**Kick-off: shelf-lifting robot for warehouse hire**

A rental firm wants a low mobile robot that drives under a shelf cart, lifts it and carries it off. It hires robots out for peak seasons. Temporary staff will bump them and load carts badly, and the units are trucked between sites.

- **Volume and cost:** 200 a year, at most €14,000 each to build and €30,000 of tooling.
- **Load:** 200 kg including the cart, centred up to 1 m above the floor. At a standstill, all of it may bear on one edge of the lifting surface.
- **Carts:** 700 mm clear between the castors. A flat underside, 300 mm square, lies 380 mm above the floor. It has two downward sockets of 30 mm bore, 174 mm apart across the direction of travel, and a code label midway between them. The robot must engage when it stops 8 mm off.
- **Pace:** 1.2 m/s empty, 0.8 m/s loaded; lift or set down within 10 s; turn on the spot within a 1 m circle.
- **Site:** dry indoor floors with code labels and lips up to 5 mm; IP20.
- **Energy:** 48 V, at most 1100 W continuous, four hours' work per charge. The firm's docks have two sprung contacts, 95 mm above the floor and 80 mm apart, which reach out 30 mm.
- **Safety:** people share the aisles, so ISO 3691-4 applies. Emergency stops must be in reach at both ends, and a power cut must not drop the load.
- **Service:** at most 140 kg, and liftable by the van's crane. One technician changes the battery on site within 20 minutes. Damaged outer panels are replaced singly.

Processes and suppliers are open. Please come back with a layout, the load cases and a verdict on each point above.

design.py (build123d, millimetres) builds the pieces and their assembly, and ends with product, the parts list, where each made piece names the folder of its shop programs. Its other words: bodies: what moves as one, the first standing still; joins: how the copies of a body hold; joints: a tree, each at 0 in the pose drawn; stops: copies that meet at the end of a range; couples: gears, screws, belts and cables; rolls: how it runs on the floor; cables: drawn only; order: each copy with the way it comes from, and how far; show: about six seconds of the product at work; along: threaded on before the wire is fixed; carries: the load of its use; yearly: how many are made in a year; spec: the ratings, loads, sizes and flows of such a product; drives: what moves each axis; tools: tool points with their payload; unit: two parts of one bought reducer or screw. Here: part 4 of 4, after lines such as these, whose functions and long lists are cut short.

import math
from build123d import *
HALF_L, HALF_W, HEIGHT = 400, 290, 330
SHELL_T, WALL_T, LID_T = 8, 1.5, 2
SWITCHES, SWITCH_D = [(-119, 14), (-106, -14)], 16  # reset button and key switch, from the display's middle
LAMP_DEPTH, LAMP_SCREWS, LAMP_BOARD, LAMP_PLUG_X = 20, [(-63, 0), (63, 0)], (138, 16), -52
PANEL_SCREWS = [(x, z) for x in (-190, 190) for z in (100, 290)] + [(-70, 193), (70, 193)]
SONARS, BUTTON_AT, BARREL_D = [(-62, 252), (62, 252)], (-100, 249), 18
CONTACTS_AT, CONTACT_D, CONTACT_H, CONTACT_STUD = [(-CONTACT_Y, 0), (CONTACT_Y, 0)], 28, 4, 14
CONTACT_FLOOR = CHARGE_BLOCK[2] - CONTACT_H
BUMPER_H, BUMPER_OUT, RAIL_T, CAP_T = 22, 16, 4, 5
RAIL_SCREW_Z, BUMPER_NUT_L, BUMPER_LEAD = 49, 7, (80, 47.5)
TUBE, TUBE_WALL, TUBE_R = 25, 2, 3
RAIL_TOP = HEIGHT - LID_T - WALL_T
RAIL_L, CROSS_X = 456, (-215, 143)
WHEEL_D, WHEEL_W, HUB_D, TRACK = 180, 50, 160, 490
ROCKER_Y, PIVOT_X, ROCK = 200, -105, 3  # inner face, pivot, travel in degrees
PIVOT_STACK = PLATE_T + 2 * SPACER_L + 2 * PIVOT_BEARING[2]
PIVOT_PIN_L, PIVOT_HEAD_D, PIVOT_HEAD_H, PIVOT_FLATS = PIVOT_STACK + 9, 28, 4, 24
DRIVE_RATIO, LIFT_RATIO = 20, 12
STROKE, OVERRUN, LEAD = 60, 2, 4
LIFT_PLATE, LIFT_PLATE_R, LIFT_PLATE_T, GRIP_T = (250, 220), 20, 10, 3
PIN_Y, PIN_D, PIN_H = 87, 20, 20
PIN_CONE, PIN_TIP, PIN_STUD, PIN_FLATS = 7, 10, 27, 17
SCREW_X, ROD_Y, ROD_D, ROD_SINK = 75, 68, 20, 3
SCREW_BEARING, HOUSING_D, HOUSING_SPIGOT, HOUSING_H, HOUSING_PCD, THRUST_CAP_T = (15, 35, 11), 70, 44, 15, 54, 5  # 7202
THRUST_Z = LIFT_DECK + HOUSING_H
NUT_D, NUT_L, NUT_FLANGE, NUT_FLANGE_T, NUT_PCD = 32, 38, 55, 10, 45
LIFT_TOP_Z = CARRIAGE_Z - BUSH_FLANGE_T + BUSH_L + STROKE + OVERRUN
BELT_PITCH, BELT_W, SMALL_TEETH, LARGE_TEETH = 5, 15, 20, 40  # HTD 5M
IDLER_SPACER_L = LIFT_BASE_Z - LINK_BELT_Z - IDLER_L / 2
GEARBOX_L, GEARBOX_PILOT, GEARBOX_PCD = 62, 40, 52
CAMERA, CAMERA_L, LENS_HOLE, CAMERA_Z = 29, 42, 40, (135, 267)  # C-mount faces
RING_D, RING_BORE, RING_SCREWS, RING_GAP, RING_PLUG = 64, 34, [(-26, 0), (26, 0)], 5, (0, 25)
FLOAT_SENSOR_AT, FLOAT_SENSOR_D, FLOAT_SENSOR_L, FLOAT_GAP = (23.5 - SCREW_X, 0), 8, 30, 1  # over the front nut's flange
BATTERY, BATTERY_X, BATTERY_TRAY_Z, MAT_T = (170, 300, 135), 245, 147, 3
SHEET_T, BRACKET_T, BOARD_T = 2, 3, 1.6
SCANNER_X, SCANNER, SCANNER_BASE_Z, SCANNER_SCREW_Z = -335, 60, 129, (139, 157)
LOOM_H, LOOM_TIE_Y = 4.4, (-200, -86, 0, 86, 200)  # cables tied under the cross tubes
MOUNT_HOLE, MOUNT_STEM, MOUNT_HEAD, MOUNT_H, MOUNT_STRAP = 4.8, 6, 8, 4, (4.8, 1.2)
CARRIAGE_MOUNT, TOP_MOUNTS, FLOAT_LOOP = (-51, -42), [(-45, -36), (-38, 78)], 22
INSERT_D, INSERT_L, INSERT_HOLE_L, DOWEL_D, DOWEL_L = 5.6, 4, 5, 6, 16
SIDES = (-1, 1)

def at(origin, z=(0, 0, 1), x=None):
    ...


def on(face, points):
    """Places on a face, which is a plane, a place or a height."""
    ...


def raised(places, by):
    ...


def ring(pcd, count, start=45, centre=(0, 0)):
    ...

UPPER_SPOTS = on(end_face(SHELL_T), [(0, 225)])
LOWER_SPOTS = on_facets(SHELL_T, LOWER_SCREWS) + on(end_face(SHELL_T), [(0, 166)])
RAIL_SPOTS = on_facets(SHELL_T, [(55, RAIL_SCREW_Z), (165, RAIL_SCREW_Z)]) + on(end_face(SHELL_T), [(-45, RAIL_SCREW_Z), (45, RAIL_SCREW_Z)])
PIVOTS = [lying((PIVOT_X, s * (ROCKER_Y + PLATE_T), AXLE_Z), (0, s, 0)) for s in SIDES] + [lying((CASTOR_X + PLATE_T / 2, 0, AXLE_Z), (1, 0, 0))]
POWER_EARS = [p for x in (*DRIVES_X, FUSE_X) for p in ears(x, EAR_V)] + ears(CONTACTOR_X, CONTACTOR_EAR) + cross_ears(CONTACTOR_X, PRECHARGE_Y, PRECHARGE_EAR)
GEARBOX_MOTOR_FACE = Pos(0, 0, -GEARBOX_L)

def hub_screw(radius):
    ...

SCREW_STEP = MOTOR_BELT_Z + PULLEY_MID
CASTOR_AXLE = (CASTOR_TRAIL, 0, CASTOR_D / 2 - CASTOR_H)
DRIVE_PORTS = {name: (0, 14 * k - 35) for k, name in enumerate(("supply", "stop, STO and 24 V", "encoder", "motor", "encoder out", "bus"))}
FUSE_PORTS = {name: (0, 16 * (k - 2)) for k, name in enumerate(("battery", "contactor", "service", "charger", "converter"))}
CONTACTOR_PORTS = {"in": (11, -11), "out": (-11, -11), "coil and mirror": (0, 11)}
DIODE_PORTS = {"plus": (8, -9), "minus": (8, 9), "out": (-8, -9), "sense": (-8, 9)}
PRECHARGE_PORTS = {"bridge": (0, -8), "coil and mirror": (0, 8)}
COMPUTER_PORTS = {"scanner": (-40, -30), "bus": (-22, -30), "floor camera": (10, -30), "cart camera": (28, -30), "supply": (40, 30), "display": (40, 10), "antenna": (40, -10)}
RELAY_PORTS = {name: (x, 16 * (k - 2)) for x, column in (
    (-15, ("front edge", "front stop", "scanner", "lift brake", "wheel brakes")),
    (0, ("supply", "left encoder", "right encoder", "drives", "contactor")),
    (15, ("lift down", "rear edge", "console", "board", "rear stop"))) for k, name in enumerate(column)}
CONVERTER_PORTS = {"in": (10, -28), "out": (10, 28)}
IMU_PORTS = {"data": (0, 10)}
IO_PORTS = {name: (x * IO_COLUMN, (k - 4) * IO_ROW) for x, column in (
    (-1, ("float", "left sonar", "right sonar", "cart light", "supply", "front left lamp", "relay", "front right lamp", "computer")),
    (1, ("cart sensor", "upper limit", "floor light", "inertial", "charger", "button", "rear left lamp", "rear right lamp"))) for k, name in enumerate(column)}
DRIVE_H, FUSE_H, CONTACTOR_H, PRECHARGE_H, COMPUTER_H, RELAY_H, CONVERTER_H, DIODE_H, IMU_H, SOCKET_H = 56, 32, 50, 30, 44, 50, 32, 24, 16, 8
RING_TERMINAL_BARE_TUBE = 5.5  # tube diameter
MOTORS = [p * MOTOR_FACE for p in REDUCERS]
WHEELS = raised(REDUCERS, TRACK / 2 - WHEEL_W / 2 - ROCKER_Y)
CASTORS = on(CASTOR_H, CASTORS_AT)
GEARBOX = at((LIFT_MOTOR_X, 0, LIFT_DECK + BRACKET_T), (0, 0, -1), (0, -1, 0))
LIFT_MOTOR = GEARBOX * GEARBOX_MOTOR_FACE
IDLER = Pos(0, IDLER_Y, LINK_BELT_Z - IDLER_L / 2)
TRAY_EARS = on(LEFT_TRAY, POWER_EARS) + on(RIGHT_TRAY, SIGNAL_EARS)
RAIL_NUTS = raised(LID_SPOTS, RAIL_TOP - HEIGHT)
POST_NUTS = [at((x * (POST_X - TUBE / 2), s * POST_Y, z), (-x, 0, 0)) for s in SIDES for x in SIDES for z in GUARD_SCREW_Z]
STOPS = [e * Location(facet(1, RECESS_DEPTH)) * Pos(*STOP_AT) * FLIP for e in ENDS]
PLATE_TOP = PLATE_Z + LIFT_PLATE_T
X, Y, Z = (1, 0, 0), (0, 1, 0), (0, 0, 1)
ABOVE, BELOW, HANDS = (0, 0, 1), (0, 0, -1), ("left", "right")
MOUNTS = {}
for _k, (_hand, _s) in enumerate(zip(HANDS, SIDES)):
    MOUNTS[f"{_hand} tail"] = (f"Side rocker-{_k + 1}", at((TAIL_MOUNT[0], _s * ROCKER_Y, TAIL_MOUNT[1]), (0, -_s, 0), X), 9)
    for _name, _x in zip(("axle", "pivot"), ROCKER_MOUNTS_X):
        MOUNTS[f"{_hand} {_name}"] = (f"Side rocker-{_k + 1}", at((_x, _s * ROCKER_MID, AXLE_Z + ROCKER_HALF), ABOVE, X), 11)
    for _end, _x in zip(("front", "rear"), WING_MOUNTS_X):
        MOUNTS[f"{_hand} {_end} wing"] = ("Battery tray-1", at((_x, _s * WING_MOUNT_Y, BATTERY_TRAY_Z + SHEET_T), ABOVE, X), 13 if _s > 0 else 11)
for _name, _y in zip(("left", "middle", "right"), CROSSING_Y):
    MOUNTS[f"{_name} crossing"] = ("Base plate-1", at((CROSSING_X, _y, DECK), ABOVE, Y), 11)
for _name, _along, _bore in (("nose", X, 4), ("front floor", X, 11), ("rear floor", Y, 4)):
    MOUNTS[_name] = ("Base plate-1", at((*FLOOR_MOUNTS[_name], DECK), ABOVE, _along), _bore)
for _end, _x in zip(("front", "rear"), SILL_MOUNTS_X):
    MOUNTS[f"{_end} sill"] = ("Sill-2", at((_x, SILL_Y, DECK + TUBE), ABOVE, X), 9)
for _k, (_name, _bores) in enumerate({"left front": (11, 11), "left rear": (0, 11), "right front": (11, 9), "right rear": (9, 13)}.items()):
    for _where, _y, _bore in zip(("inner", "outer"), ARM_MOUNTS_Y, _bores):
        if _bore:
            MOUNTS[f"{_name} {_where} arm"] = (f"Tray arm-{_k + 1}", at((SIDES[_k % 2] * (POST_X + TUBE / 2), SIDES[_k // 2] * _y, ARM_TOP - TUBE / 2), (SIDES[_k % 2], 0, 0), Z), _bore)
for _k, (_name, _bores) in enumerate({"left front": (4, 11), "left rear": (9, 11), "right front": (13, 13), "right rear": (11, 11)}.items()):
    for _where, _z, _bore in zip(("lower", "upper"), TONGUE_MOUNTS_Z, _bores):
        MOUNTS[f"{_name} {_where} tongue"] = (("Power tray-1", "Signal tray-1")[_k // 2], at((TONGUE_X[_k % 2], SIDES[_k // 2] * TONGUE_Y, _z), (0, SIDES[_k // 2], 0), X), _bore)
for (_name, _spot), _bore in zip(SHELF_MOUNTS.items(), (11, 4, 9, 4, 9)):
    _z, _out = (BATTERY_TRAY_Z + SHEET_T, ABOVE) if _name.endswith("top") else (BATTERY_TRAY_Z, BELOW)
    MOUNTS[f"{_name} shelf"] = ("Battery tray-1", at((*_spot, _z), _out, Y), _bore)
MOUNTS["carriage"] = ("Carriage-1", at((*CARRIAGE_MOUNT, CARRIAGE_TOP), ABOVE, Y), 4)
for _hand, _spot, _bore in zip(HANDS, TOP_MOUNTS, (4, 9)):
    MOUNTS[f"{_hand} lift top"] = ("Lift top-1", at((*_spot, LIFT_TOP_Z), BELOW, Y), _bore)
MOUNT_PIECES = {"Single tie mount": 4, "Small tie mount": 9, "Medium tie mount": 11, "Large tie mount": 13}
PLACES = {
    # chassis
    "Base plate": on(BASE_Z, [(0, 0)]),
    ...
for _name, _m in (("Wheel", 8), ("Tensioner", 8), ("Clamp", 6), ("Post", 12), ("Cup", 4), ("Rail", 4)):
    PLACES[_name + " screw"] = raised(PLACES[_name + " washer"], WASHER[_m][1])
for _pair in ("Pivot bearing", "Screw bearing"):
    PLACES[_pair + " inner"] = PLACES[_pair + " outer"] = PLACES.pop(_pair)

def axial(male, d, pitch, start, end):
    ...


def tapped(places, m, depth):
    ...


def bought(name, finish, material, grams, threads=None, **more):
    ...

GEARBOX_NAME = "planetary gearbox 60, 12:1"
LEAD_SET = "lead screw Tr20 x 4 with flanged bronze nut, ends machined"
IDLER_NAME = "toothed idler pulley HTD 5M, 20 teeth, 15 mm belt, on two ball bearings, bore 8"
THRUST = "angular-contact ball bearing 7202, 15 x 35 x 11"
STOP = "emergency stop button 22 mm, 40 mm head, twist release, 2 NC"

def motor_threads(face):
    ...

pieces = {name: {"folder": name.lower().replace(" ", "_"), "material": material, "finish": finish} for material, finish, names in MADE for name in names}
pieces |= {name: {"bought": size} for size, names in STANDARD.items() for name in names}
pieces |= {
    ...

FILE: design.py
    "Gearbox": bought(GEARBOX_NAME, "aluminium", "aluminium", 700, tapped(on(0, ring(GEARBOX_PCD, 4)), 5, 12) + motor_threads(GEARBOX_MOTOR_FACE)),
    "Gearbox output": bought(GEARBOX_NAME, "bright steel", "steel", 270),
    "Gearbox input": bought(GEARBOX_NAME, "bright steel", "steel", 80, tapped([hub_screw(13)], 4, 6)),
    "Lead screw": bought(LEAD_SET, "bright steel", "steel C45", 430, axial(True, 20, LEAD, THRUST_Z + THRUST_CAP_T, LIFT_TOP_Z - 5) + axial(True, 15, 1, SCREW_STEP, THRUST_Z - 23)),
    "Lead nut": bought(LEAD_SET, "bronze", "bronze", 300, axial(False, 20, LEAD, -NUT_FLANGE_T, NUT_L - NUT_FLANGE_T) + tapped(on(0, ring(NUT_PCD, 2, 90)), 5, NUT_FLANGE_T)),
    "Nut sleeve": bought("steel spacer sleeve 8 x 30, bore 5.3", "zinc steel", "steel", 6.6),
    "Nut washer": bought("large washer ISO 7093 M5, 15 x 1.2", "zinc steel", "steel", 1.5),
    "Float sensor": bought("inductive proximity sensor M8, flush, 2 mm range on all metals, 24 V", "nickel", "brass", 10, axial(True, FLOAT_SENSOR_D, 1, 0, FLOAT_SENSOR_L - 8)),
    "Float sensor nut": bought("hex lock nut M8x1, 11 across flats, 3 high", "nickel", "brass", 1.4, axial(False, FLOAT_SENSOR_D, 1, 0, 3)),
    "Locknut ring": bought("ground spacer ring 15 x 21 x 4", "ground steel", "steel", 5),
    "Screw bearing inner": bought(THRUST, "bright steel", "bearing steel", 15),
    "Screw bearing outer": bought(THRUST, "bright steel", "bearing steel", 30),
    "Key": bought("parallel key DIN6885 A 4 x 4 x 20, steel C45", "bright steel", "steel C45", 2.4),
    "Large pulley": bought("timing pulley HTD 5M, 40 teeth, 15 mm belt, bore 12, keyway", "aluminium", "aluminium 6061", 180, tapped([at((0, 20, 4), (0, 1, 0))], 4, 14)),
    "Small pulley": bought("timing pulley HTD 5M, 20 teeth, 15 mm belt, bore 14, keyway", "aluminium", "aluminium 6061", 38, tapped([at((0, 13, 4), (0, 1, 0))], 4, 6)),
    "Idler wheel": bought(IDLER_NAME, "aluminium", "aluminium 6061", 45),
    "Idler sleeve": bought(IDLER_NAME, "bright steel", "bearing steel", 11),
    "Idler spacer": bought("hexagon spacer M8 x 30, 19 across flats, tapped through", "zinc steel", "steel", 62, axial(False, 8, 1.25, 0, IDLER_SPACER_L)),
    "Link belt": bought("timing belt round-tooth 5 mm, 15 wide, endless, 520 long, 104 teeth", "black rubber", "rubber", 27),
    "Motor belt": bought("timing belt round-tooth 5 mm, 15 wide, endless, 330 long, 66 teeth", "black rubber", "rubber", 17),
    "Guide bush": bought("flanged plain guide bush 20 x 32 x 80, bronze with graphite plugs", "bronze", "bronze", 400),
    "Stop ring": bought("rubber damping ring 19.5 x 32 x 2", "black rubber", "rubber", 1.2),
    "Screw bush": bought("flanged sintered bush 12 x 18 x 12, flange 24 x 3", "bronze", "sintered bronze SINT-A50, oil-soaked", 15),
    "Window": bought("toughened cover glass 72 x 3", "light grey glass", "glass", 30),
    "Camera": bought("code camera 29 x 29 x 42, USB 3, 5 V 2.5 W, with 6 mm lens", "black paint", "aluminium", 130, tapped([at((x, -CAMERA / 2, -CAMERA_L / 2), (0, -1, 0)) for x in (-10, 10)], 3, 5)),
    "Ring spacer": bought("aluminium round spacer M3 x 5, plain, outside 6", "aluminium", "aluminium", 0.3),
    "Limit sensor": bought("inductive safety sensor, flat, 5 mm range, 24 V, two-channel output", "yellow plastic", "pbt", 20),
    "Cart sensor": bought("diffuse laser sensor M12, narrow beam, 24 V", "nickel", "brass", 25, axial(True, 12, 1, 0, 42)),
    "Cart sensor nut": bought("hex lock nut M12x1, 15 across flats, 2.5 high", "nickel", "brass", 2, axial(False, 12, 1, 0, 2.5)),
    "Battery": bought("LiFePO4 battery pack 48 V 24 Ah with management, protection, thermistor, CAN and switch input", "blue paint", "steel-cased cells", 13000),
    "Servo drive": bought("servo drive 48 V, 12 A, 36 A peak, CAN, with 24 V logic supply, wired quick-stop input, two-channel safe torque off, "
                          "encoder feed-through and braking resistor", "black paint", "aluminium", 330),
    "Contactor": bought("two-pole DC contactor 48 V 80 A with mirror contact, coil 24 V", "black plastic", "pbt", 300),
    "Charge diode": bought("ideal-diode module 60 V 40 A, with a 24 V signal while a charger's voltage is on its input", "black paint", "aluminium", 70),
    "Precharger": bought("precharge module 48 V, 22 ohm, passes the coil signal once the bus is charged", "grey plastic", "pbt", 50),
    "Fuse block": bought("fuse block 58 V: 40 A drives, 30 A charger, 10 A service socket, 10 A converter", "grey plastic", "pbt", 160),
    "Computer": bought("fanless computer 24 V 20 W with Wi-Fi radio and CAN", "aluminium", "aluminium", 750),
    "Safety relay": bought("programmable safety relay 24 V, PL e: two sine-cosine encoder inputs that watch speed, direction and stop ramp, two 8k2 edge inputs, "
                           "two-channel stop, scanner and lift inputs, feedback, reset and key inputs, two-channel 2 A outputs, field-select outputs", "yellow plastic", "pa6", 300),
    "Converter": bought("DC converter 48 V to 24 V, 5 A", "aluminium", "aluminium", 380),
    "Inertial sensor": bought("six-axis inertial sensor 5 V, serial", "orange paint", "aluminium", 45),
    "Scanner": bought("safety laser scanner 270 degrees, 24 V 4 W, with field-select inputs", "black plastic", "aluminium", 300, tapped([at((0, s * SCANNER / 2, z - SCANNER_BASE_Z), (0, s, 0)) for s in SIDES for z in SCANNER_SCREW_Z], 4, 7)),
    "Stop button": bought(STOP, "black plastic", "pa6", 14, axial(True, 22, 1.5, -13, -0.5)),
    "Stop head": bought(STOP, "red plastic", "pa6", 14),
    "Stop nut": bought(STOP, "grey plastic", "pa6", 4, axial(False, 22, 1.5, -8, -2)),
    "Stop contacts": bought(STOP, "grey plastic", "pa6", 28),
    "Ultrasonic sensor": bought("ultrasonic sensor M18, 24 V", "light grey plastic", "pbt", 30, axial(True, BARREL_D, 1, 1, 32)),
    "Power button": bought("sealed push button M18, two contacts", "stainless steel", "stainless steel", 25, axial(True, BARREL_D, 1, 1, 24)),
    "Panel nut": bought("hex lock nut M18x1, 24 across flats, 4 high", "nickel", "brass", 7, axial(False, BARREL_D, 1, 0, 4)),
    "Reset button": bought("sealed push button M16, momentary", "black plastic", "pa6", 8, axial(True, SWITCH_D, 1, 1, 12)),
    "Key switch": bought("key switch M16, three positions, two channels", "black plastic", "zinc", 24, axial(True, SWITCH_D, 1, 1, 18)),
    "Service socket": bought("power socket for a 16 mm panel hole, 63 V 12 A, touch-proof female contacts", "nickel", "brass", 26, axial(True, SWITCH_D, 1, 1, 14)),
    "Switch nut": bought("hex lock nut M16x1, 19 across flats, 3 high", "nickel", "brass", 3, axial(False, SWITCH_D, 1, 0, 3)),
    **{name: bought("heat-set insert M4 x 4, knurl 6.3, for a 5.6 hole", "brass", "brass", 0.5, axial(False, 4, 0.7, 0, -INSERT_L)) for name in ("Shell insert", "Cup insert")},
    "Antenna": bought("self-adhesive Wi-Fi antenna 70 x 30", "black plastic", "abs", 12),
    "Display": bought("7 inch touch display, 24 V 4 W", "dark grey glass", "glass and steel", 320),
    "Well standoff": bought("male-female hexagon standoff M4 x 15 + 8, 7 across flats, brass", "brass", "brass", 5.4, axial(True, 4, 0.7, -1.05, -8) + axial(False, 4, 0.7, 15, 7)),
    "Strap foam": bought("self-adhesive foam pad 30 x 25", "black rubber", "foam", 0.7),
    "Contact lug": bought("bare ring terminal 6 mm2, M6", "tin", "copper, tinned", 2.1),
    "Grommet": bought("rubber grommet for an 8 mm hole, 8 x 5, 1.5 mm panel", "black rubber", "rubber", 0.5, flexible=True),
    "Cable tie": bought("cable tie 3.6 wide, nylon, cut to length", "black plastic", "pa66", 0.7),
    **{name: bought(f"cable tie 4.8 wide on a fir-tree foot for a 4.8 hole, nylon, drawn round {size} mm", "black plastic", "pa66", 0.7, flexible=True) for name, size in MOUNT_PIECES.items()},
    "Switch edge": bought("safety bumper 22 x 20, hollow, switches at 3 mm and yields 14, moulded to outline, 8k2 end resistor, six moulded-in M4 nuts", "black rubber", "polyurethane on a steel strip", 330,
                          tapped(raised(RAIL_SPOTS, -RAIL_T), 4, BUMPER_NUT_L)),
}
for _name, _threads in (("Pivot pin", axial(True, 20, 1, -PIVOT_PIN_L, 1 - PIVOT_STACK)), ("Coupling pin", axial(True, 12, 1.75, -PIN_STUD, -LIFT_PLATE_T / 2)), ("Charging contact", axial(True, 6, 1, -CONTACT_STUD, 1 - CONTACT_FLOOR))):
    pieces[_name]["threads"] = _threads


def every(*names):
    return [f"{name}-{k + 1}" for name in names for k in range(len(PLACES[name]))]


def share(k, of, *names):
    """The k-th of so many equal shares of the copies."""
    return [c for name in names for n in [len(PLACES[name]) // of] for c in every(name)[k * n:(k + 1) * n]]


def place_of(copy):
    name, _, number = copy.rpartition("-")
    return PLACES[name][int(number) - 1]


def way(copy, sign=1):
    return [round(sign * v, 4) + 0.0 for v in Plane(place_of(copy)).z_dir]


MOUNTED = [(copy, host) for name, size in MOUNT_PIECES.items() for copy, host in zip(every(name), [host for host, _, bore in MOUNTS.values() if bore == size])]


def mounts_on(*hosts):
    return [copy for copy, host in MOUNTED if host in hosts]


# ======================================================================== Bodies and joints
CORNERS = ("front left", "front right", "rear left", "rear right")
ROCKERS = ("left rocker", "right rocker", "end rocker")
PIVOT_PARTS = ("Pivot pin", "Pivot bearing inner", "Inner spacer", "Pivot locknut")
CASTOR_PARTS = ("Castor pad", "Castor plate", "Castor screw")
SCREW_PARTS = ("Lead screw", "Screw bearing inner", "Locknut ring", "Screw locknut")

bodies = {"chassis": ["Base plate-1"]}
for _k, _hand in enumerate(HANDS):
    bodies[f"{_hand} rocker"] = (share(_k, 2, "Side rocker", "Reducer", "Reducer screw", "Drive motor", "Drive brake", "Drive encoder")
                                 + share(_k, 3, "Motor screw", *PIVOT_PARTS) + share(_k, 4, *CASTOR_PARTS) + mounts_on(f"Side rocker-{_k + 1}"))
    bodies[f"{_hand} wheel"] = share(_k, 2, "Reducer output", "Wheel hub", "Tyre", "Wheel washer", "Wheel screw")
    bodies[f"{_hand} rotor"] = share(_k, 2, "Drive rotor", "Reducer input") + share(_k, 3, "Hub screw")
bodies["end rocker"] = ["End rocker-1"] + share(2, 3, *PIVOT_PARTS) + share(1, 2, *CASTOR_PARTS)
for _k, _corner in enumerate(CORNERS):
    bodies[f"{_corner} fork"] = share(_k, 4, "Castor fork")
    bodies[f"{_corner} castor wheels"] = share(_k, 4, "Castor wheels")
bodies |= {
    "lift": every("Carriage", "Lead nut", "Nut sleeve", "Nut washer", "Nut screw", "Flag", "Float sensor", "Float sensor nut", "Guide bush", "Bush screw", "Lift post", "Post washer", "Post screw",
                  "Lift plate", "Grip pad", "Window bezel", "Window", "Bezel screw", "Coupling pin") + mounts_on("Carriage-1"),
    "front screw": share(0, 2, *SCREW_PARTS) + [f"{name}-{k}" for name in ("Key", "Large pulley", "Set screw") for k in (1, 3)],
    "rear screw": share(1, 2, *SCREW_PARTS) + ["Key-2", "Large pulley-2", "Set screw-2"],
    "idler": ["Idler wheel-1"],
    "gearbox output": ["Gearbox output-1", "Small pulley-1", "Set screw-4"],
    "lift rotor": ["Lift rotor-1", "Gearbox input-1", "Hub screw-3"],
    "front stop": ["Stop head-1"],
    "rear stop": ["Stop head-2"],
}


def hinge(name, parent, child, place, axis, **more):
    return {"name": name, "type": "hinge", "on": parent, "moves": child, "at": [round(v, 3) for v in place.position], "axis": list(axis), **more}


# On a level floor the rockers stand at 0; their travel takes up its bumps and dips. Past it the buffers yield 2, and steel heels land on the base plate.
joints = [hinge(name, "chassis", name, p, axis, range=[-ROCK, ROCK], holds_by="load") for name, p, axis in zip(ROCKERS, PIVOTS, (Y, Y, X))]
for _hand, _wheel, _motor in zip(HANDS, WHEELS, MOTORS):
    joints += [hinge(f"{_hand} drive", f"{_hand} rocker", f"{_hand} wheel", _wheel * Pos(0, 0, WHEEL_W / 2), Y), hinge(f"{_hand} rotor", f"{_hand} rocker", f"{_hand} rotor", _motor, X)]
for _corner, _castor, _rocker in zip(CORNERS, CASTORS, (*ROCKERS, ROCKERS[2])):
    joints += [hinge(f"{_corner} swivel", _rocker, f"{_corner} fork", _castor, Z), hinge(f"{_corner} castor", f"{_corner} fork", f"{_corner} castor wheels", _castor * Pos(CASTOR_AXLE), Y)]
joints += [
    # The plate sinks by its own weight, under 100 N. If it is held up, the nuts drop away from the float sensor, which stops the lift within their 10 of float;
    # only under a cart do they run on, at a tenth of the drive's force, and draw the pins out of its sockets.
    # A cart is met about 10 before the top of the stroke. The lift rises until its current levels off, and 2 further: a centred cart stays flat on the plate up to 2.0 m/s2,
    # and an unevenly loaded one leans 0.3 degrees onto its own castors, which roll along and steady it.
    {"name": "lift", "type": "slide", "on": "chassis", "moves": "lift", "at": [0, 0, HEIGHT], "axis": list(Z), "range": [0, STROKE]},
    hinge("front screw", "chassis", "front screw", Pos(-SCREW_X, 0, THRUST_Z), Z),
    hinge("rear screw", "chassis", "rear screw", Pos(SCREW_X, 0, THRUST_Z), Z),
    hinge("idler", "chassis", "idler", IDLER, Z),
    hinge("gearbox output", "chassis", "gearbox output", GEARBOX, Z),
    hinge("lift rotor", "chassis", "lift rotor", LIFT_MOTOR, Z),
    *[{"name": f"{end} stop", "type": "slide", "on": "chassis", "moves": f"{end} stop", "at": [round(v, 3) for v in STOPS[k].position], "axis": way(f"Stop head-{k + 1}", -1), "range": [0, 5],
       "holds_by": [f"Stop button-{k + 1}", f"Stop head-{k + 1}"]} for k, end in enumerate(("front", "rear"))],
]

# ======================================================================== Joins
# Chassis and rockers are MAG fillet welded in jigs.
joins = [[c, "Base plate-1", "weld"] for c in every("Rib", "Sill", "Tie", "Post", "Battery pillar")]
joins += [[a, b, "weld"] for a in every("Rib", "Tie") for b in every("Sill")] + [[a, b, "weld"] for a in every("Cross tube") for b in every("Top rail")]
joins += [[post, other, "weld"] for k, post in enumerate(every("Post")) for other in (f"Tray arm-{k + 1}", f"Top rail-{k // 2 + 1}")]
joins += [[pad, arm, "weld"] for pad, arm in zip(every("Castor pad"), ("Side rocker-1", "Side rocker-2", "End rocker-1", "End rocker-1"))]


def spread(copies, hosts, how):
    """Joins equal shares of the copies to the hosts."""
    return [[c, hosts[k * len(hosts) // len(copies)], how] for k, c in enumerate(copies)]


RIVETS, TRAY_NUTS = every("Rivet nut"), every("Tray nut")
RAIL_RIVETS, ARM_RIVETS, POST_RIVETS = RIVETS[:len(RAIL_NUTS)], RIVETS[len(RAIL_NUTS):-len(POST_NUTS)], RIVETS[-len(POST_NUTS):]
SHELL_HOSTS = (["Left panel-1"] * len(PANEL_SCREWS) + ["Right panel-1"] * len(PANEL_SCREWS) + ["Front upper shell-1"] * len(UPPER_SPOTS)
               + ["Front lower shell-1"] * len(LOWER_SPOTS) + ["Rear shell-1"] * len(UPPER_SPOTS + LOWER_SPOTS))
INSERTS = spread(every("Shell insert"), SHELL_HOSTS, "press") + spread(every("Cup insert"), ["Front upper shell-1", "Rear shell-1"], "press")
joins += spread(every("Nose arm"), ["Cross tube-1"], "weld") + spread(every("Lifting lug"), every("Top rail"), "weld") + [["Carriage-1", nut, "rests"] for nut in every("Lead nut")]
joins += spread(RAIL_RIVETS[:-2], every("Top rail"), "crimp") + spread(RAIL_RIVETS[-2:], ["Cross tube-2"], "crimp")
joins += spread(ARM_RIVETS, every("Tray arm"), "crimp") + spread(POST_RIVETS, every("Post"), "crimp") + INSERTS
joins += spread(TRAY_NUTS[:len(POWER_EARS)], ["Power tray-1"], "press") + spread(TRAY_NUTS[len(POWER_EARS):] + every("Standoff"), ["Signal tray-1"], "press")
for _copies, _hosts in (("Seat dowel", ["Base plate"]), ("Lift dowel", ["Lift bearer"]), ("Strap nut", ["Battery tray"]), ("Lid nut", ["Front upper wall", "Rear wall"]),
                        ("Display stud", ["Lid"]), ("Screw bush", ["Lift top"])):
    joins += spread(every(_copies), every(*_hosts), "press")
for _copies, _hosts in (("Grip pad", "Lift plate"), ("Window", "Window bezel"), ("Battery mat", "Battery tray"), ("Strap foam", "Battery strap"), ("Antenna", "Rear shell"), ("Bumper cap", "Switch edge")):
    joins += spread(every(_copies), every(_hosts), "glue")
joins += spread(every("Tyre"), every("Wheel hub"), "overmould") + spread(every("Stop ring"), every("Guide rod"), "press") + spread(every("Cable tie"), every("Cross tube"), "tie")
joins += [[copy, host, "press"] for copy, host in MOUNTED]


# ======================================================================== Order of assembly
def put(copies, source=None, travel=60):
    return [{"put": copies, **({"from": list(source), "travel": travel} if source else {})}]


def singly(copies, source, travel=60):
    return [step for c in copies for step in put([c], source, travel)]


def axially(copies, travel=40, sign=1):
    """Each copy comes along its own z; those that come the same way share a step."""
    ways = {}
    for c in copies:
        ways.setdefault(tuple(way(c, sign)), []).append(c)
    return [step for source, some in ways.items() for step in put(some, source, travel)]


def group(name, steps):
    return [{"group": name, "steps": steps}]


def bearing(kind, k):
    return [f"{kind} bearing inner-{k}", f"{kind} bearing outer-{k}"]


def rocker_steps(k):
    out, inward, n = way(f"Pivot pin-{k + 1}"), way(f"Pivot pin-{k + 1}", -1), k + 1
    seat = (put([f"Pivot seat-{n}"]) + put(bearing("Pivot", 2 * n), inward) + put([f"Outer spacer-{n}"], inward) + put([f"Inner spacer-{2 * n - 1}"], inward)
            + put(bearing("Pivot", 2 * n - 1), inward) + put([f"Seat cap-{n}"], inward) + axially(share(k, 3, "Seat cap screw")))
    if k < 2:
        arm = (put([f"Side rocker-{n}"]) + put([f"Castor pad-{n}"], BELOW) + axially(mounts_on(f"Side rocker-{n}")[:1], 15)
               + put(share(k, 2, "Reducer", "Reducer output", "Reducer input"), inward, 90) + axially(share(k, 2, "Reducer screw"))
               + put(share(k, 2, "Drive motor", "Drive rotor", "Drive brake", "Drive encoder"), X) + axially(share(k, 3, "Motor screw", "Hub screw")))
    else:
        arm = put(["End rocker-1"]) + put(share(1, 2, "Castor pad"), BELOW)
    arm += put([f"Pivot pin-{n}"], out, 90) + put([f"Inner spacer-{2 * n}"], inward, 70) + put([f"@seat {n}"], inward, 70) + put([f"Pivot locknut-{n}"], inward, 20)
    fit = [{"put": ["@" + ROCKERS[k]], "path": [[0, 0, 25], [0, -10 * SIDES[k], 0], [-650, 0, 0]]}] if k < 2 else put(["@" + ROCKERS[k]], ABOVE, 320)
    return group(f"seat {n}", seat) + group(ROCKERS[k], arm) + fit + axially(share(k, 3, "Seat screw"))


def wheel_steps(k):
    out = (0, SIDES[k], 0)
    return (put([f"Wheel guard-{k + 1}"], out, 90) + axially(share(k, 2, "Guard screw"), 20) + group(f"{HANDS[k]} wheel", put([f"Wheel hub-{k + 1}"]) + [{"put": [f"Tyre-{k + 1}"], "in_place": "poured"}])
            + put([f"@{HANDS[k]} wheel"], out, 90) + axially(share(k, 2, "Wheel washer")) + axially(share(k, 2, "Wheel screw")))

def lift_steps():
    """The belts are endless, and go on slack: "wound", simplified. The link belt is moved tooth by tooth, 0.1 of height each, until both nuts stand level."""
    carriage = (put(["Carriage-1"]) + put(every("Guide bush"), BELOW, 90) + axially(every("Bush screw")) + put(every("Lift post"), ABOVE) + axially(every("Post washer")) + axially(every("Post screw"))
                + axially(["Float sensor-1"]) + axially(["Float sensor nut-1"]) + axially(mounts_on("Carriage-1"), 15))
    top = (put(["Lift top-1"]) + axially(every("Screw bush")) + put(["Cart sensor-1"], BELOW) + put(["Cart sensor nut-1"], ABOVE) + axially(every("Well standoff"))
           + axially(share(1, 2, "Ring spacer")) + axially(["Ring light-2"]) + axially(share(1, 2, "Ring screw")) + axially(mounts_on("Lift top-1"), 15))
    motor = (put(every("Gearbox", "Gearbox output", "Gearbox input")) + put(["Motor plate-1"], BELOW) + axially(every("Gearbox screw")) + put(["Small pulley-1"], BELOW) + axially(["Set screw-4"], 20)
             + put(every("Lift motor", "Lift rotor", "Lift brake", "Lift encoder"), ABOVE) + axially(share(2, 3, "Motor screw", "Hub screw")))
    idler = put(["Idler spacer-1"]) + put(every("Idler wheel", "Idler sleeve"), BELOW) + axially(["Idler screw-1"])
    steps = put(["Lift base-1"]) + put(every("Bearing housing"), ABOVE)
    for k in range(1, 5):
        steps += put(bearing("Screw", k), ABOVE)
    steps += put(every("Thrust cap"), ABOVE) + axially(every("Housing screw"))
    for k in range(2):
        steps += put(share(k, 2, "Lead screw", "Lead nut"), ABOVE, 110)
    steps += (put(every("Locknut ring"), BELOW, 80) + put(every("Screw locknut"), BELOW, 80)
              + put(["Limit bracket-1", "Camera bracket-1"], ABOVE) + axially(every("Bracket screw")) + axially(every("Limit sensor"), 15) + axially(every("Limit screw"), 15)
              + [{"put": ["Camera-1"], "path": [[0, 0, 20], [0, 80, 0]]}] + put(["Camera-2"], Y) + axially(every("Camera screw"))
              + put(every("Guide rod"), ABOVE) + axially(share(0, 2, "Rod screw"))
              + axially(share(0, 2, "Ring spacer")) + axially(["Ring light-1"]) + axially(share(0, 2, "Ring screw"))
              + put(["Key-3"], X, 15) + put(["Large pulley-3"], BELOW, 70) + axially(["Set screw-3"], 20)
              + put(["@lift motor"], ABOVE, 70) + [{"put": ["Motor belt-1"], "in_place": "wound"}] + axially(every("Clamp washer")) + axially(every("Clamp screw"))
              + put(["Key-1", "Key-2"], X, 15) + put(["Large pulley-1", "Large pulley-2"], BELOW) + axially(share(0, 2, "Set screw"), 20)
              + put(["@idler"], BELOW) + [{"put": ["Link belt-1"], "in_place": "wound"}] + axially(["Tensioner washer-1"]) + axially(["Tensioner screw-1"])
              + put(["@carriage"], ABOVE, 170) + axially(every("Nut sleeve")) + put(every("Nut washer", "Flag"), ABOVE, 130) + axially(every("Nut screw"), 50)
              + put(every("Stop ring"), ABOVE, 20) + put(["@lift top"], ABOVE, 70) + axially(share(1, 2, "Rod screw")))
    return (group("carriage", carriage) + group("lift top", top) + group("lift motor", motor) + group("idler", idler) + group("lift", steps)
            + put(["@lift"], ABOVE, 300) + axially(every("Lift base screw")))


def deck_steps():
    return (put(["Converter-1", "Contactor-2", "Inertial sensor-1", "Charge diode-1"], ABOVE, 300) + axially(every("Unit screw")[len(TRAY_EARS):], 300)
            + [{"put": mounts_on("Base plate-1"), "path": [[0, 0, 50], [25, 0, 0], [0, 0, 300]]}]
            + axially(mounts_on(*every("Sill", "Tray arm")) + [c for arm in every("Side rocker") for c in mounts_on(arm)[1:]], 15))


def electric_steps():
    screws, left, right = every("Unit screw"), len(POWER_EARS), len(TRAY_EARS)
    return (group("scanner", put(["Scanner-1"]) + put(["Scanner bracket-1"], (0, -1, 0)) + put(["Scanner bracket-2"], Y) + axially(every("Scanner screw")))
            + put(["@scanner"], ABOVE, 300) + axially(every("Scanner foot screw"))
            + group("power tray", put(["Power tray-1"]) + axially(TRAY_NUTS[:left]) + put(every("Servo drive", "Precharger", "Fuse block") + ["Contactor-1"], ABOVE) + axially(screws[:left]))
            + group("signal tray", put(["Signal tray-1"]) + axially(TRAY_NUTS[left:]) + put(every("Standoff"), BELOW) + put(every("Computer", "Safety relay", "IO board"), ABOVE) + axially(screws[left:right] + every("Board screw")))
            + singly(["@power tray", "@signal tray"], ABOVE, 150) + axially(every("Tray screw") + mounts_on("Power tray-1", "Signal tray-1"), 15)
            + group("battery tray", put(["Battery tray-1"]) + axially(every("Strap nut")) + put(["Battery mat-1"], ABOVE) + axially(mounts_on("Battery tray-1"), 15))
            + put(["@battery tray"], ABOVE, 200) + axially(every("Battery tray screw"))
            + put(["Battery-1"], ABOVE, 200) + group("strap", put(["Battery strap-1"]) + put(every("Strap foam"), BELOW)) + put(["@strap"], ABOVE, 200) + axially(every("Strap screw"))
            + [{"put": every("Cable tie"), "in_place": "tied"}] + put(["Lift well-1"], ABOVE) + axially(every("Well screw")))


def shell_steps(shell):
    """A shell with its inserts, and the screws that later draw it to its wall."""
    inserts = [c for c, host, _ in INSERTS if host == shell]
    return group(shell, put([shell]) + axially(inserts, 15)), [c.replace("insert", "screw") for c in inserts if c.startswith("Shell")]


def wall_steps(name, wall, shells, out, screws, fittings=()):
    aside, steps = [], put([wall])
    for shell in shells:
        made, drawn = shell_steps(shell)
        aside, steps = aside + made, steps + put(["@" + shell], out, 200) + axially(drawn, 15)
    return aside + group(name, steps + list(fittings)) + put(["@" + name], out, 250) + axially(screws, 20)


def top_fittings(k):
    return (axially(share(k, 2, "Lid nut"), 10) + axially(share(k, 2, "Lens"), 20, -1) + axially(share(k, 2, "Stop cup", "Plain cup"), 20)
            + axially(share(k, 2, "Cup washer"), 15) + axially(share(k, 2, "Cup screw"), 15)
            + axially(share(k, 2, "Lamp board"), 15, -1) + axially(share(k, 2, "Lamp screw"), 15)
            + axially(share(k, 2, "Stop button", "Stop head"), 60) + axially(share(k, 2, "Stop nut"), 20, -1) + axially(share(k, 2, "Stop contacts"), 20, -1)
            + axially(every(("Ultrasonic sensor", "Power button")[k]), 50, -1) + axially((every("Panel nut")[:2], every("Panel nut")[2:])[k], 40))


def bumper_fittings(k, out):
    return (put(share(k, 2, "Grommet"), BELOW, 25) + put(share(k, 2, "Bumper rail"), out, 200) + put(share(k, 2, "Switch edge"), out, 200)
            + axially(share(k, 2, "Rail washer"), 15) + axially(share(k, 2, "Rail screw"), 15) + put(share(k, 2, "Bumper cap"), [-v for v in out], 20))


def rear_fittings():
    return (axially(["Antenna-1"], 20) + axially(["Service socket-1"], 40, -1) + axially(["Switch nut-3"], 30) + put(["Charging block-1"], X) + axially(every("Block screw"), 15) + axially(every("Charging contact"))
            + axially(every("Contact washer"), 20) + axially(share(0, 2, "Contact nut"), 20) + axially(every("Contact lug"), 20) + axially(share(1, 2, "Contact nut"), 20))


WALL_SCREWS, AHEAD = every("Wall screw"), (-1, 0, 0)
order = (put(["Base plate-1"]) + put(every("Rib", "Battery pillar"), ABOVE) + put(every("Sill"), ABOVE) + put(["Tie-1"], ABOVE) + put(every("Post"), ABOVE)
         + put(every("Tray arm"), ABOVE, 140) + put(every("Top rail"), ABOVE) + put(every("Cross tube", "Lifting lug"), ABOVE) + put(every("Nose arm"), AHEAD)
         + axially(RIVETS, 20) + put(every("Buffer", "Seat dowel"), ABOVE, 20)
         + [step for k in range(3) for step in rocker_steps(k)]
         + [step for k in range(4) for step in put(share(k, 4, "Castor plate", "Castor fork", "Castor wheels"), BELOW, 100)] + axially(every("Castor screw"))
         + put(every("Lift bearer"), ABOVE, 300) + axially(every("Bearer screw")) + put(every("Lift dowel"), ABOVE, 20)
         + wheel_steps(0) + wheel_steps(1) + deck_steps() + lift_steps() + put(["Belt cover-1"], BELOW, 20) + axially(every("Cover screw"), 20) + electric_steps()
         + wall_steps("left side", "Left wall-1", ["Left panel-1"], (0, -1, 0), WALL_SCREWS[:2])
         + wall_steps("right side", "Right wall-1", ["Right panel-1"], Y, WALL_SCREWS[2:4])
         + wall_steps("front end", "Front wall-1", ["Front lower shell-1"], AHEAD, WALL_SCREWS[4:8], bumper_fittings(0, AHEAD))
         + wall_steps("nose", "Front upper wall-1", ["Front upper shell-1"], AHEAD, WALL_SCREWS[12:], top_fittings(0))
         + wall_steps("rear end", "Rear wall-1", ["Rear shell-1"], X, WALL_SCREWS[8:12], top_fittings(1) + bumper_fittings(1, X) + rear_fittings())
         + group("lid", put(["Lid-1"]) + axially(every("Display stud"), 15, -1) + axially(every("Reset button", "Key switch"), 40, -1) + axially(every("Switch nut")[:2], 30)
                 + axially(["Display-1"], 20, -1) + axially(every("Display nut"), 15))
         + put(["@lid"], ABOVE, 80) + axially(every("Lid screw", "Lid tab screw"))
         + group("bezel", put(["Window bezel-1"]) + put(["Window-1"], BELOW))
         + group("plate", put(["Lift plate-1"]) + put(["Grip pad-1"], ABOVE) + put(["@bezel"], ABOVE) + axially(every("Bezel screw")))
         + put(["@plate"], ABOVE) + put(every("Coupling pin"), ABOVE))


# ======================================================================== Cables
def cable(d, colour, *points, moving=("chassis", 0)):
    """A run through its corners, bent at 3.5 diameters where there is room. moving: the body that it starts on."""
    points = [Vector(p) for p in points]
    ways = [(b - a).normalized() for a, b in zip(points, points[1:])]
    spans = [(b - a).length for a, b in zip(points, points[1:])]
    wanted = [0, *[3.5 * d * math.tan(math.radians(u.get_angle(v)) / 2) for u, v in zip(ways, ways[1:])], 0]
    room = [min(1, (span - 0.5) / (a + b)) for span, a, b in zip(spans, wanted, wanted[1:])]
    marks = [(points[0], ways[0])]
    for k in range(1, len(points) - 1):
        back = wanted[k] * min(room[k - 1], room[k])
        marks += [(points[k] - ways[k - 1] * back, ways[k - 1]), (points[k] + ways[k] * back, ways[k])]
    marks.append((points[-1], ways[-1]))
    return {"d": d, "finish": colour + " rubber", "through": [[moving[0] if k < 2 * moving[1] - 1 else "chassis", [round(v, 2) for v in p], [round(v, 4) for v in w]] for k, (p, w) in enumerate(marks)]}


SOCKETS = {"Servo drive": (DRIVE_PORTS, DRIVE_H), "Contactor": (CONTACTOR_PORTS, CONTACTOR_H), "Precharger": (PRECHARGE_PORTS, PRECHARGE_H), "Fuse block": (FUSE_PORTS, FUSE_H),
           "Computer": (COMPUTER_PORTS, COMPUTER_H), "Safety relay": (RELAY_PORTS, RELAY_H), "Converter": (CONVERTER_PORTS, CONVERTER_H), "Charge diode": (DIODE_PORTS, DIODE_H),
           "Inertial sensor": (IMU_PORTS, IMU_H), "IO board": (IO_PORTS, BOARD_T - SOCKET_H)}


def point_on(copy, *local):
    return (place_of(copy) * Pos(*local)).position


def leaves(copy, port, height, dx=0):
    """A socket, and the corner above it."""
    ports, top = SOCKETS[copy.rpartition("-")[0]]
    p = point_on(copy, ports[port][0] + dx, ports[port][1], top + SOCKET_H)
    return [p, Vector(p.X, p.Y, height)]


def enters(*socket):
    return leaves(*socket)[::-1]


def loom(tube, lane, start, end):
    """A lane under a cross tube, from one y to another."""
    return [(CROSS_X[tube] + LANES[lane], y, RAIL_TOP - TUBE - LOOM_H / 2) for y in (start, end)]


def tied(mount, across, out, *along):
    """Corners on a line through a tie mount's loop: its place in the bundle, and how far along it each corner lies."""
    _, place, bore = MOUNTS[mount]
    return [(place * Pos(x, across, MOUNT_H + bore / 2 + out)).position for x in along]


LEFT_DRIVE, RIGHT_DRIVE, LIFT_DRIVE = every("Servo drive")
FUSES, PRECHARGER, DIODE, PC, RELAY, IO = "Fuse block-1", "Precharger-1", "Charge diode-1", "Computer-1", "Safety relay-1", "IO board-1"
STO, COIL = "stop, STO and 24 V", "coil and mirror"
LANES = (-9.7, -6.1, -2.05, 2.05, 6.1, 9.7)
EDGE_LEAD = (HALF_L - SHELL_T + RAIL_T, -BUMPER_LEAD[0], BUMPER_LEAD[1])
LUG_END, RING_LEAD, CAMERA_LEAD = (16, 0, RING_TERMINAL_BARE_TUBE / 2), (0, RING_D / 2, BOARD_T + 2.6), (0, 6, -CAMERA_L - 6)


def lead(copy, start, **way):
    """From a point of a copy, so far along its x, y or z."""
    return [point_on(copy, *start), point_on(copy, *[v + way.get(axis, 0) for axis, v in zip("xyz", start)])]


# Rails. Power leads are flat twin cable, and d is their thickness.
#   48 V from the battery (40 A, 80 A for 10 s), which the power button switches on, to the fuse block, 2 x 6 mm2:
#     40 A fuse, contactor 1, the three servo drives in a chain, 2 x 6 mm2; each drive feeds its motor and reads its encoder.
#       The precharger bridges the contactor through 22 ohm (2.4 A), and lets it close only on a charged bus
#     30 A fuse, contactor 2, the charge diode, the charging contacts, 2 x 6 mm2. The diode only lets current in, so off the dock the contacts are dead whatever the contactor does.
#       The IO board closes contactor 2 only while the diode reports a charger, and reads its mirror contact before driving off; their plug fits no other socket
#     10 A fuse, service socket, 2 x 1.5 mm2; a charger here revives a flat pack and runs the converter, with no contactor in its way
#     10 A fuse, converter, 2 x 1.5 mm2
#   24 V, 5 A from the converter to the safety relay, which feeds the scanner, the contactor's coil, the three brakes (0.3 A each) and the drives' logic,
#   and on to the IO board, 3 A fuse, which feeds computer, lamps, ring lights, sounder and sensors; the display takes its supply from the computer
#   5 V from the IO board to the inertial sensor, and from the computer's USB ports to the cameras
# Stop circuit. Each stop button, the scanner and the lift's lower sensor have a two-channel input of the safety relay, each switch edge an 8k2 input, and each wheel's encoder a sine-cosine input.
#   An edge makes the relay at once open both STO channels of all three drives and cut the brakes' own leads. Logic and encoders stay alive.
#   A stop button or the scanner makes it open the drives' wired quick-stop input, and they brake by motor at 1.0 m/s2. The relay watches that ramp, and goes
#   to STO and brakes at rest, or as soon as a wheel is 0.1 m/s too fast. Neither the IO board nor the bus has a part in a stop.
#   The relay also holds the speed to 1.41 m/s with the lift down, 1.0 with it up, and 0.3 in the short scanner field that it selects between a cart's legs.
#   The long field reaches 1.5 m beyond the bumper. Backwards, by the mean of both wheels, the relay allows 0.08 m/s with the lift down and, except by key, nothing with it up.
#   Stop buttons and edges also drop contactor 1, whose mirror contact the relay checks before the reset button can start it again.
#   The key switch has two more positions: creep, at 0.08 m/s away from a pressed edge or back with a cart, or to lower the lift; and push, wheel brakes open with STO held.
# Harness. Each motor's leads are tied to its rocker and leave it in a loop at the pivot, so no plug feels the rocking; the float sensor's lead loops from carriage to lift top.
cables = [
    # 48 V
    cable(9, "orange", *lead("Battery-1", (-65, -125, BATTERY[2] + 7), y=-28), *enters(FUSES, "battery", 266)),
    cable(5.5, "orange", *leaves(FUSES, "contactor", 280, 2), *enters("Contactor-1", "in", 280, -3)),
    cable(5.5, "orange", *leaves("Contactor-1", "out", 286, 4), *enters(LIFT_DRIVE, "supply", 286, 2)),
    cable(5.5, "orange", *leaves(LIFT_DRIVE, "supply", 286, -4), *enters(RIGHT_DRIVE, "supply", 286, 2)),
    cable(5.5, "orange", *leaves(RIGHT_DRIVE, "supply", 286, -4), *enters(LEFT_DRIVE, "supply", 286)),
    cable(2.5, "orange", *leaves(PRECHARGER, "bridge", 271, 3), *enters("Contactor-1", "in", 271, 4)),
    cable(2.5, "orange", *leaves(PRECHARGER, "bridge", 271, -3), *enters("Contactor-1", "out", 271, -4)),
    cable(4, "orange", *leaves("Converter-1", "in", 88), *tied("left front inner arm", 3, 1.5, -12, 8), *tied("left front lower tongue", 0, 0, -56), *tied("left rear lower tongue", 0, -2.5, 14),
          *enters(FUSES, "converter", 254)),
    cable(3.7, "red", *lead("Contact lug-2", LUG_END, x=12), *enters(DIODE, "plus", 123)),
    cable(3.7, "black", *lead("Contact lug-1", LUG_END, x=12), *enters(DIODE, "minus", 123)),
    cable(5.5, "orange", *leaves(DIODE, "out", 116), *enters("Contactor-2", "in", 116)),
    cable(5.5, "orange", *leaves("Contactor-2", "out", 110), *tied("left power shelf", -2.5, 1, 9, -18), *tied("left rear wing", 1, -2, 34), *tied("left front wing", 1, -2, -35),
          *tied("left rear outer arm", -1.5, -2, -12, 73), *enters(FUSES, "charger", 262)),
    cable(4, "orange", *lead("Service socket-1", (0, 0, 22), z=18), *tied("right power shelf", 0, 0, 10), *tied("left power shelf", 0, -3.5, -11),
          *tied("left rear wing", -1.5, 2.5, 36), *tied("left front wing", -1.5, 2.5, -26), *tied("left rear outer arm", 2.5, 2, -11, 66), *enters(FUSES, "service", 258)),
    # motors and encoders
    cable(6, "orange", *lead("Drive motor-1", (37, 8, -21), y=47), *tied("left axle", 1.5, -2, 9), *tied("left pivot", 1.5, -2, -85), (-185, -163, 102), *tied("left front outer arm", 2, 1, -89, 97),
          *enters(LEFT_DRIVE, "motor", 288), moving=("left rocker", 4)),
    cable(4, "green", *lead("Drive encoder-1", (37, 6, -10), y=8), *tied("left tail", -2, 1, 49, -9), (72, -195, 141), *tied("left axle", -2, 2.5, 12), *tied("left pivot", -2, 2.5, -50),
          (-182, -202, 156), (-182, -180, 156), *tied("left front outer arm", -3, -1.5, -13, 90), *enters(LEFT_DRIVE, "encoder", 282), moving=("left rocker", 7)),
    cable(6, "orange", *lead("Drive motor-2", (37, -8, -21), y=-47), *tied("right axle", -1.5, -2, 9), *tied("right pivot", -1.5, -2, -50),
          *tied("right crossing", -2, 0.5, 13), *tied("left crossing", -2, 0.5, -22), *tied("left front inner arm", -0.7, -2.3, -6, 90), *enters(RIGHT_DRIVE, "motor", 289),
          moving=("right rocker", 4)),
    cable(4, "green", *lead("Drive encoder-2", (37, -6, -10), y=-8), *tied("right tail", 2, 1, 49, -9), (72, 195, 141), *tied("right axle", 2, 2.5, 12), *tied("right pivot", 2, 2.5, -58),
          *tied("right crossing", 3, 1.6, 10), *tied("left crossing", 3, 1.6, -15), *tied("left front inner arm", -1.5, 3, -5, 94), *enters(RIGHT_DRIVE, "encoder", 281), moving=("right rocker", 7)),
    cable(6, "orange", *lead("Lift motor-1", (43, 0, -21), x=16), *tied("left front upper tongue", -2, -1.5, -13, 12), *enters(LIFT_DRIVE, "motor", 289)),
    cable(4, "green", *lead("Lift encoder-1", (43, 0, -10), x=11), *tied("left front upper tongue", 2.5, 2, -9, 10), *enters(LIFT_DRIVE, "encoder", 303)),
    # CAN bus
    cable(4, "purple", *leaves(PC, "bus", 267), *loom(0, 4, 99, -99), *enters(LEFT_DRIVE, "bus", 279, -3)),
    cable(4, "purple", *leaves(LEFT_DRIVE, "bus", 281, 3), *enters(RIGHT_DRIVE, "bus", 281, -3)),
    cable(4, "purple", *leaves(RIGHT_DRIVE, "bus", 292, 3), *enters(LIFT_DRIVE, "bus", 291, -3)),
    cable(4, "purple", *leaves(LIFT_DRIVE, "bus", 286, 3), *tied("left rear lower tongue", 2, 1.5, -7, 7), *lead("Battery-1", (-64, -BATTERY[1] / 2 - 8, 112), y=-20)[::-1]),
    # stop circuit: inputs
    cable(4, "yellow", *lead("Scanner-1", (42, -8, 16), x=13), (-235, 55, 81), *tied("front floor", -1, 3, -12, 13), *tied("right front inner arm", -2, 2.5, -8, 16),
          *tied("right front lower tongue", -3, -3, -15, 13), (-39, 151, 268), *enters(RELAY, "scanner", 277)),
    cable(4, "yellow", *lead("Stop contacts-1", (0, 0, -47), z=-10), *loom(0, 2, -95, 111), *tied("right front upper tongue", -4, -1, -88, 8), *enters(RELAY, "front stop", 273)),
    cable(4, "yellow", *lead("Switch edge-1", EDGE_LEAD, x=-6), *tied("nose", 0, 0, -24), *tied("front floor", 0, -3.5, 16), *tied("right front inner arm", 1, -3, -9, 15),
          *tied("right front lower tongue", 4, -1, -10, 7), *enters(RELAY, "front edge", 280)),
    cable(4, "yellow", *lead("Stop contacts-2", (-5, 15, -39), y=9), (215, 197, 158), *tied("right front wing", 4, -1.5, 5, -39), *tied("right rear outer arm", -3.5, -2.5, -9, 15), (50, 207, 275),
          *enters(RELAY, "rear stop", 275)),
    cable(4, "yellow", *lead("Switch edge-2", EDGE_LEAD, x=-11), *tied("rear floor", 0, 0, -21, 18), *tied("signal shelf", -1.5, -1, -111, 53),
          *tied("right rear wing", -2.5, -3.5, 35), *tied("right front wing", -2.5, -3.5, -42), *tied("right rear outer arm", 3.5, -2.5, -10, 13), *tied("right rear lower tongue", 3, 1.5, 10, -12),
          *enters(RELAY, "rear edge", 283)),
    cable(2.5, "yellow", *lead("Reset button-1", (0, 6, 17), y=10), point_on("Key switch-1", -4, -4, 22)),
    cable(3, "yellow", *lead("Key switch-1", (0, 0, 26), z=8), *tied("left top shelf", -0.5, 0, -11), *tied("right top shelf", -0.5, -2.5, 84),
          *tied("right rear wing", -1, 0, 28), *tied("right front wing", -1, 0, -40), *tied("right rear outer arm", 1, 0.5, -7, 26), *tied("right rear lower tongue", 0, 4, 8, -10),
          *enters(RELAY, "console", 274)),
    cable(3, "yellow", *lead("Limit sensor-1", (-14, 0, 4.5), x=-10), *tied("right rear lower tongue", -1.5, -3.5, 27, -42), *enters(RELAY, "lift down", 278)),
    cable(4, "green", *leaves(LEFT_DRIVE, "encoder out", 277), (-38, -149, 296), *tied("left rear upper tongue", 0.5, -3, -5, 10), *loom(1, 1, -98, 98),
          *tied("right rear upper tongue", -1.5, -3, 10, -12), *enters(RELAY, "left encoder", 278)),
    cable(4, "green", *leaves(RIGHT_DRIVE, "encoder out", 302), *tied("left rear upper tongue", -3, -0.5, -7, 11), *loom(1, 2, -101, 101), *tied("right rear upper tongue", 2.5, -2, 13, -11),
          (50, 137, 280), *enters(RELAY, "right encoder", 281)),
    # stop circuit: outputs
    cable(3, "yellow", *leaves(RELAY, "contactor", 275), *tied("right rear upper tongue", -1, 3.5, -10, 80), *loom(1, 5, 91, -216), *enters(PRECHARGER, COIL, 249, -3)),
    cable(3, "yellow", *leaves(PRECHARGER, COIL, 274, 3), *enters("Contactor-1", COIL, 274)),
    cable(4, "yellow", *leaves(RELAY, "drives", 279), *tied("right rear upper tongue", 2.6, 2.2, -11, 14), *loom(1, 3, 104, -104), *tied("left rear upper tongue", -0.5, 3, 12, -10),
          *enters(LIFT_DRIVE, STO, 281, 3)),
    cable(4, "yellow", *leaves(LIFT_DRIVE, STO, 281, -3), *enters(RIGHT_DRIVE, STO, 281, 3)),
    cable(4, "yellow", *leaves(RIGHT_DRIVE, STO, 281, -3), *enters(LEFT_DRIVE, STO, 281)),
    cable(3, "yellow", *lead("Drive brake-1", (37, 6, -16), y=7), *tied("left tail", 2.5, -1, 22, -17), (69, -190, 147), *tied("left axle", -3.5, -1, 27), *tied("left pivot", -3.5, -1, -79),
          (-195, -190, 132), *tied("left crossing", 3, -2, -10), *tied("right crossing", 3, -2, 21), *tied("right front outer arm", 0, 3, -72, 7), *tied("right front lower tongue", -2, 4.5, -51, 9),
          *enters(RELAY, "wheel brakes", 273, -3), moving=("left rocker", 7)),
    cable(3, "yellow", *lead("Drive brake-2", (37, -6, -16), y=-7), *tied("right tail", -2.5, -1, 22, -17), (69, 190, 147), *tied("right axle", 3.5, -1, 27), *tied("right pivot", 3.5, -1, -50),
          (-147, 166, 150), *tied("right front outer arm", -0.5, -1, -5, 7), *tied("right front lower tongue", 1.5, 4.5, -49, 10), *enters(RELAY, "wheel brakes", 273, 3), moving=("right rocker", 7)),
    cable(3, "yellow", *lead("Lift brake-1", (41, 0, -16), x=17), *loom(0, 5, -46, 98), *tied("right front upper tongue", -2.3, -4.3, -5, 26), *enters(RELAY, "lift brake", 278)),
    # 24 V and signals of the IO board
    cable(4, "red", *leaves("Converter-1", "out", 93), (-239, 42, 93), *tied("front floor", -3.3, -0.7, -13, 16), *tied("right front inner arm", -3, -1.5, -8, 14),
          *tied("right front lower tongue", 1, -4, -13, 10), *enters(RELAY, "supply", 278, -3)),
    cable(4, "red", *leaves(RELAY, "supply", 276, 3), *enters(IO, "supply", 276)),
    cable(4, "grey", *leaves(IO, "computer", 273), *enters(PC, "supply", 273)),
    cable(3, "grey", *leaves(IO, "relay", 276), *enters(RELAY, "board", 269)),
    cable(4, "grey", *lead("Lamp board-2", (LAMP_PLUG_X, 0, 0), z=-15), *loom(0, 3, -214, 110), *tied("right front upper tongue", 1.5, -4, -5, 11), *enters(IO, "front left lamp", 311)),
    cable(4, "grey", *lead("Lamp board-1", (LAMP_PLUG_X, 0, 0), z=-23), *loom(0, 2, 228, 187), *tied("right front upper tongue", -1, 4, -6, 8), *enters(IO, "front right lamp", 288)),
    cable(4, "grey", *lead("Lamp board-3", (LAMP_PLUG_X, 0, 0), z=-20), (143, -226, 283), *loom(1, 4, -209, 220), *enters(IO, "rear left lamp", 229)),
    cable(4, "grey", *lead("Lamp board-4", (LAMP_PLUG_X, 0, 0), z=-17), *enters(IO, "rear right lamp", 234)),
    cable(3, "grey", *lead("Ultrasonic sensor-1", (0, 0, 40), z=7), *loom(0, 1, -11, 135), *tied("right front upper tongue", 4.5, 1, -46, 5), (40, 137, 245), *enters(IO, "left sonar", 229)),
    cable(3, "grey", *lead("Ultrasonic sensor-2", (0, 0, 40), z=6), *loom(0, 0, 73, 97), (-222, 139, 295), *tied("right front upper tongue", 3, 4, -37, 20), *enters(IO, "right sonar", 287)),
    cable(3, "grey", *lead("Ring light-1", RING_LEAD, y=8), *tied("front sill", -2, 2, -9), *tied("rear sill", -2, 2, 13), *tied("right rear inner arm", 2.5, -1.5, -5, 55),
          *enters(IO, "floor light", 242)),
    cable(3, "grey", *lead("Ring light-2", RING_LEAD, y=7), (59, 146, 300), *enters(IO, "cart light", 226)),
    cable(3, "grey", *lead("Cart sensor-1", (0, 0, 50), z=15), (86, 113, 247), *enters(IO, "cart sensor", 231)),
    cable(3, "grey", *lead("Float sensor-1", (0, 0, FLOAT_SENSOR_L), z=22), *tied("carriage", 0, 0, 8, -FLOAT_LOOP), *tied("left lift top", 0, 0, -FLOAT_LOOP, 25),
          *tied("right lift top", 0, -3, -31, 58), *enters(IO, "float", 265), moving=("lift", 4)),
    cable(3, "grey", *lead("Limit sensor-2", (-14, 0, 4.5), x=-76), *enters(IO, "upper limit", 231)),
    cable(3, "grey", *leaves("Inertial sensor-1", "data", 75), *tied("front sill", 2, -2, -8), *tied("rear sill", 2, -2, 10), (140, 102, 97), *tied("right rear inner arm", -2.5, 1.5, -6, 50),
          *enters(IO, "inertial", 238)),
    cable(3, "grey", *leaves(DIODE, "sense", 120), *enters("Contactor-2", COIL, 120, 3)),
    cable(3, "grey", *leaves("Contactor-2", COIL, 104, -3), *tied("signal shelf", 1.5, 1, -10, 65), *tied("right rear wing", 1, -4.5, 35), *tied("right front wing", 1, -4.5, -43),
          *tied("right rear outer arm", 0, -5, -9, 45), *enters(IO, "charger", 235)),
    cable(3, "grey", *lead("Power button-1", (-3, 0, 32), z=7), *tied("right rear wing", 4, 2.5, 20), *tied("right front wing", 4, 2.5, -6), *tied("right rear outer arm", -4.5, 1, -11, 45),
          *enters(IO, "button", 236)),
    cable(3, "grey", *lead("Power button-1", (3, 0, 32), z=7), *lead("Battery-1", (BATTERY[0] / 2 + 8, 60, 97), x=7)[::-1]),
    # data
    cable(4, "blue", *lead("Scanner-1", (42, 8, 16), x=13), *tied("front floor", 3, 1.5, -16, 13), *tied("right front inner arm", 2.5, 2, -9, 79), *enters(PC, "scanner", 270)),
    cable(4, "blue", *lead("Camera-1", CAMERA_LEAD, y=13), *tied("right lift top", -2, 1.5, -12, 5), *enters(PC, "floor camera", 268)),
    cable(4, "blue", *lead("Camera-2", CAMERA_LEAD, y=11), *tied("right lift top", 2, 0.5, -10, 54), *enters(PC, "cart camera", 264)),
    cable(4, "blue", *lead("Display-1", (82, 24, -10), x=68), *tied("right rear wing", -2.5, 3.5, 18), *tied("right front wing", -2.5, 3.5, -35), *tied("right rear outer arm", 2, 4, -9, 28),
          *tied("right rear lower tongue", -3, 1.5, 11, -20), *enters(PC, "display", 302)),
    cable(3, "black", *lead("Antenna-1", (0, 0, 4), z=9), *tied("right top shelf", 2.5, -1, -17, 85), *tied("right rear wing", -4.5, 0.5, 7), *tied("right front wing", -4.5, 0.5, -40),
          *tied("right rear outer arm", 4.5, 1, -9, 14), *tied("right rear lower tongue", 0, -0.5, 12, -36), *enters(PC, "antenna", 271)),
]

product = {
    "name": "Warehouse shelf-lifting robot",
    "yearly": 200,
    "pieces": pieces,
    "bodies": bodies,
    "joins": joins,
    "joints": joints,
    "stops": [{"joint": name, "at": angle, "between": [arm, f"Buffer-{n}"]} for name, arm, buffers in zip(ROCKERS, every("Side rocker", "End rocker"), ((1, 2), (3, 4), (6, 5))) for angle, n in zip((-ROCK, ROCK), buffers)]
    + [{"joint": "lift", "at": STROKE, "between": ["Guide bush-1", "Stop ring-1"]}],
    "couples": [
        *[{"follows": f"{hand} rotor", "drive": f"{hand} drive", "ratio": DRIVE_RATIO * s, "between": share(k, 2, "Reducer input", "Reducer output"), "unit": True} for k, (hand, s) in enumerate(zip(HANDS, SIDES))],
        {"follows": "front screw", "drive": "lift", "ratio": -360 / LEAD, "between": ["Lead screw-1", "Lead nut-1"], "unit": True},
        {"follows": "rear screw", "drive": "lift", "ratio": -360 / LEAD, "between": ["Lead screw-2", "Lead nut-2"], "unit": True},
        {"follows": "rear screw", "drive": "front screw", "ratio": 1, "between": ["Large pulley-2", "Large pulley-1"], "belt": "Link belt-1"},
        {"follows": "idler", "drive": "front screw", "ratio": LARGE_TEETH / SMALL_TEETH, "between": ["Idler wheel-1", "Large pulley-1"], "belt": "Link belt-1"},
        {"follows": "gearbox output", "drive": "front screw", "ratio": LARGE_TEETH / SMALL_TEETH, "between": ["Small pulley-1", "Large pulley-3"], "belt": "Motor belt-1"},
        {"follows": "lift rotor", "drive": "gearbox output", "ratio": LIFT_RATIO, "between": ["Gearbox input-1", "Gearbox output-1"], "unit": True},
    ],
    "drives": [
        # 1.27 Nm (3.8 peak) x 20 x 0.9; 3000 rpm / 20
        *[{"joint": f"{hand} drive", "by": share(k, 2, "Drive motor", "Drive rotor"), "rated": 23, "peak": 68, "speed": 900, "brake": True} for k, hand in enumerate(HANDS)],
        {"joint": "lift", "by": ["Lift motor-1", "Lift rotor-1"], "rated": 2500, "peak": 5000, "speed": 8.3, "brake": True},
    ],
    "tools": [{"on": "Lift plate-1", "at": [0, 0, HEIGHT], "payload_kg": 200}],
    "carries": [{"on": ["Lift plate-1"], "newtons": 2000}],
    "rolls": {"along": [-1, 0, 0], "wheels": [[f"{hand} drive", f"Tyre-{k + 1}"] for k, hand in enumerate(HANDS)] + [[f"{corner} castor", *share(k, 4, "Castor wheels")] for k, corner in enumerate(CORNERS)]},
    "cables": cables,
    "order": order,
    "show": [{"light": True, "seconds": 0.3}, {"move": {"roll": 400}, "seconds": 1.2}, {"move": {"lift": STROKE}, "seconds": 1.5}, {"move": {"roll": 900}, "seconds": 1.4}, {"move": {"lift": 0}, "seconds": 1.2}, {"move": {"roll": 1200}, "seconds": 1.1}],
    "spec": {"size": [2 * (HALF_L + BUMPER_OUT), 2 * (HALF_W + BUMPER_OUT), PLATE_TOP + PIN_H], "volts": 48, "watts": 1100, "ip": 20, "grams": 120000,
             "loads": [{"on": "Lift plate-1", "newtons": 2000, "way": list(BELOW), "at": [x, y, PLATE_TOP]} for x, y in ((-120, 0), (0, 105))]},  # a cart that bears on the plate's edge
}
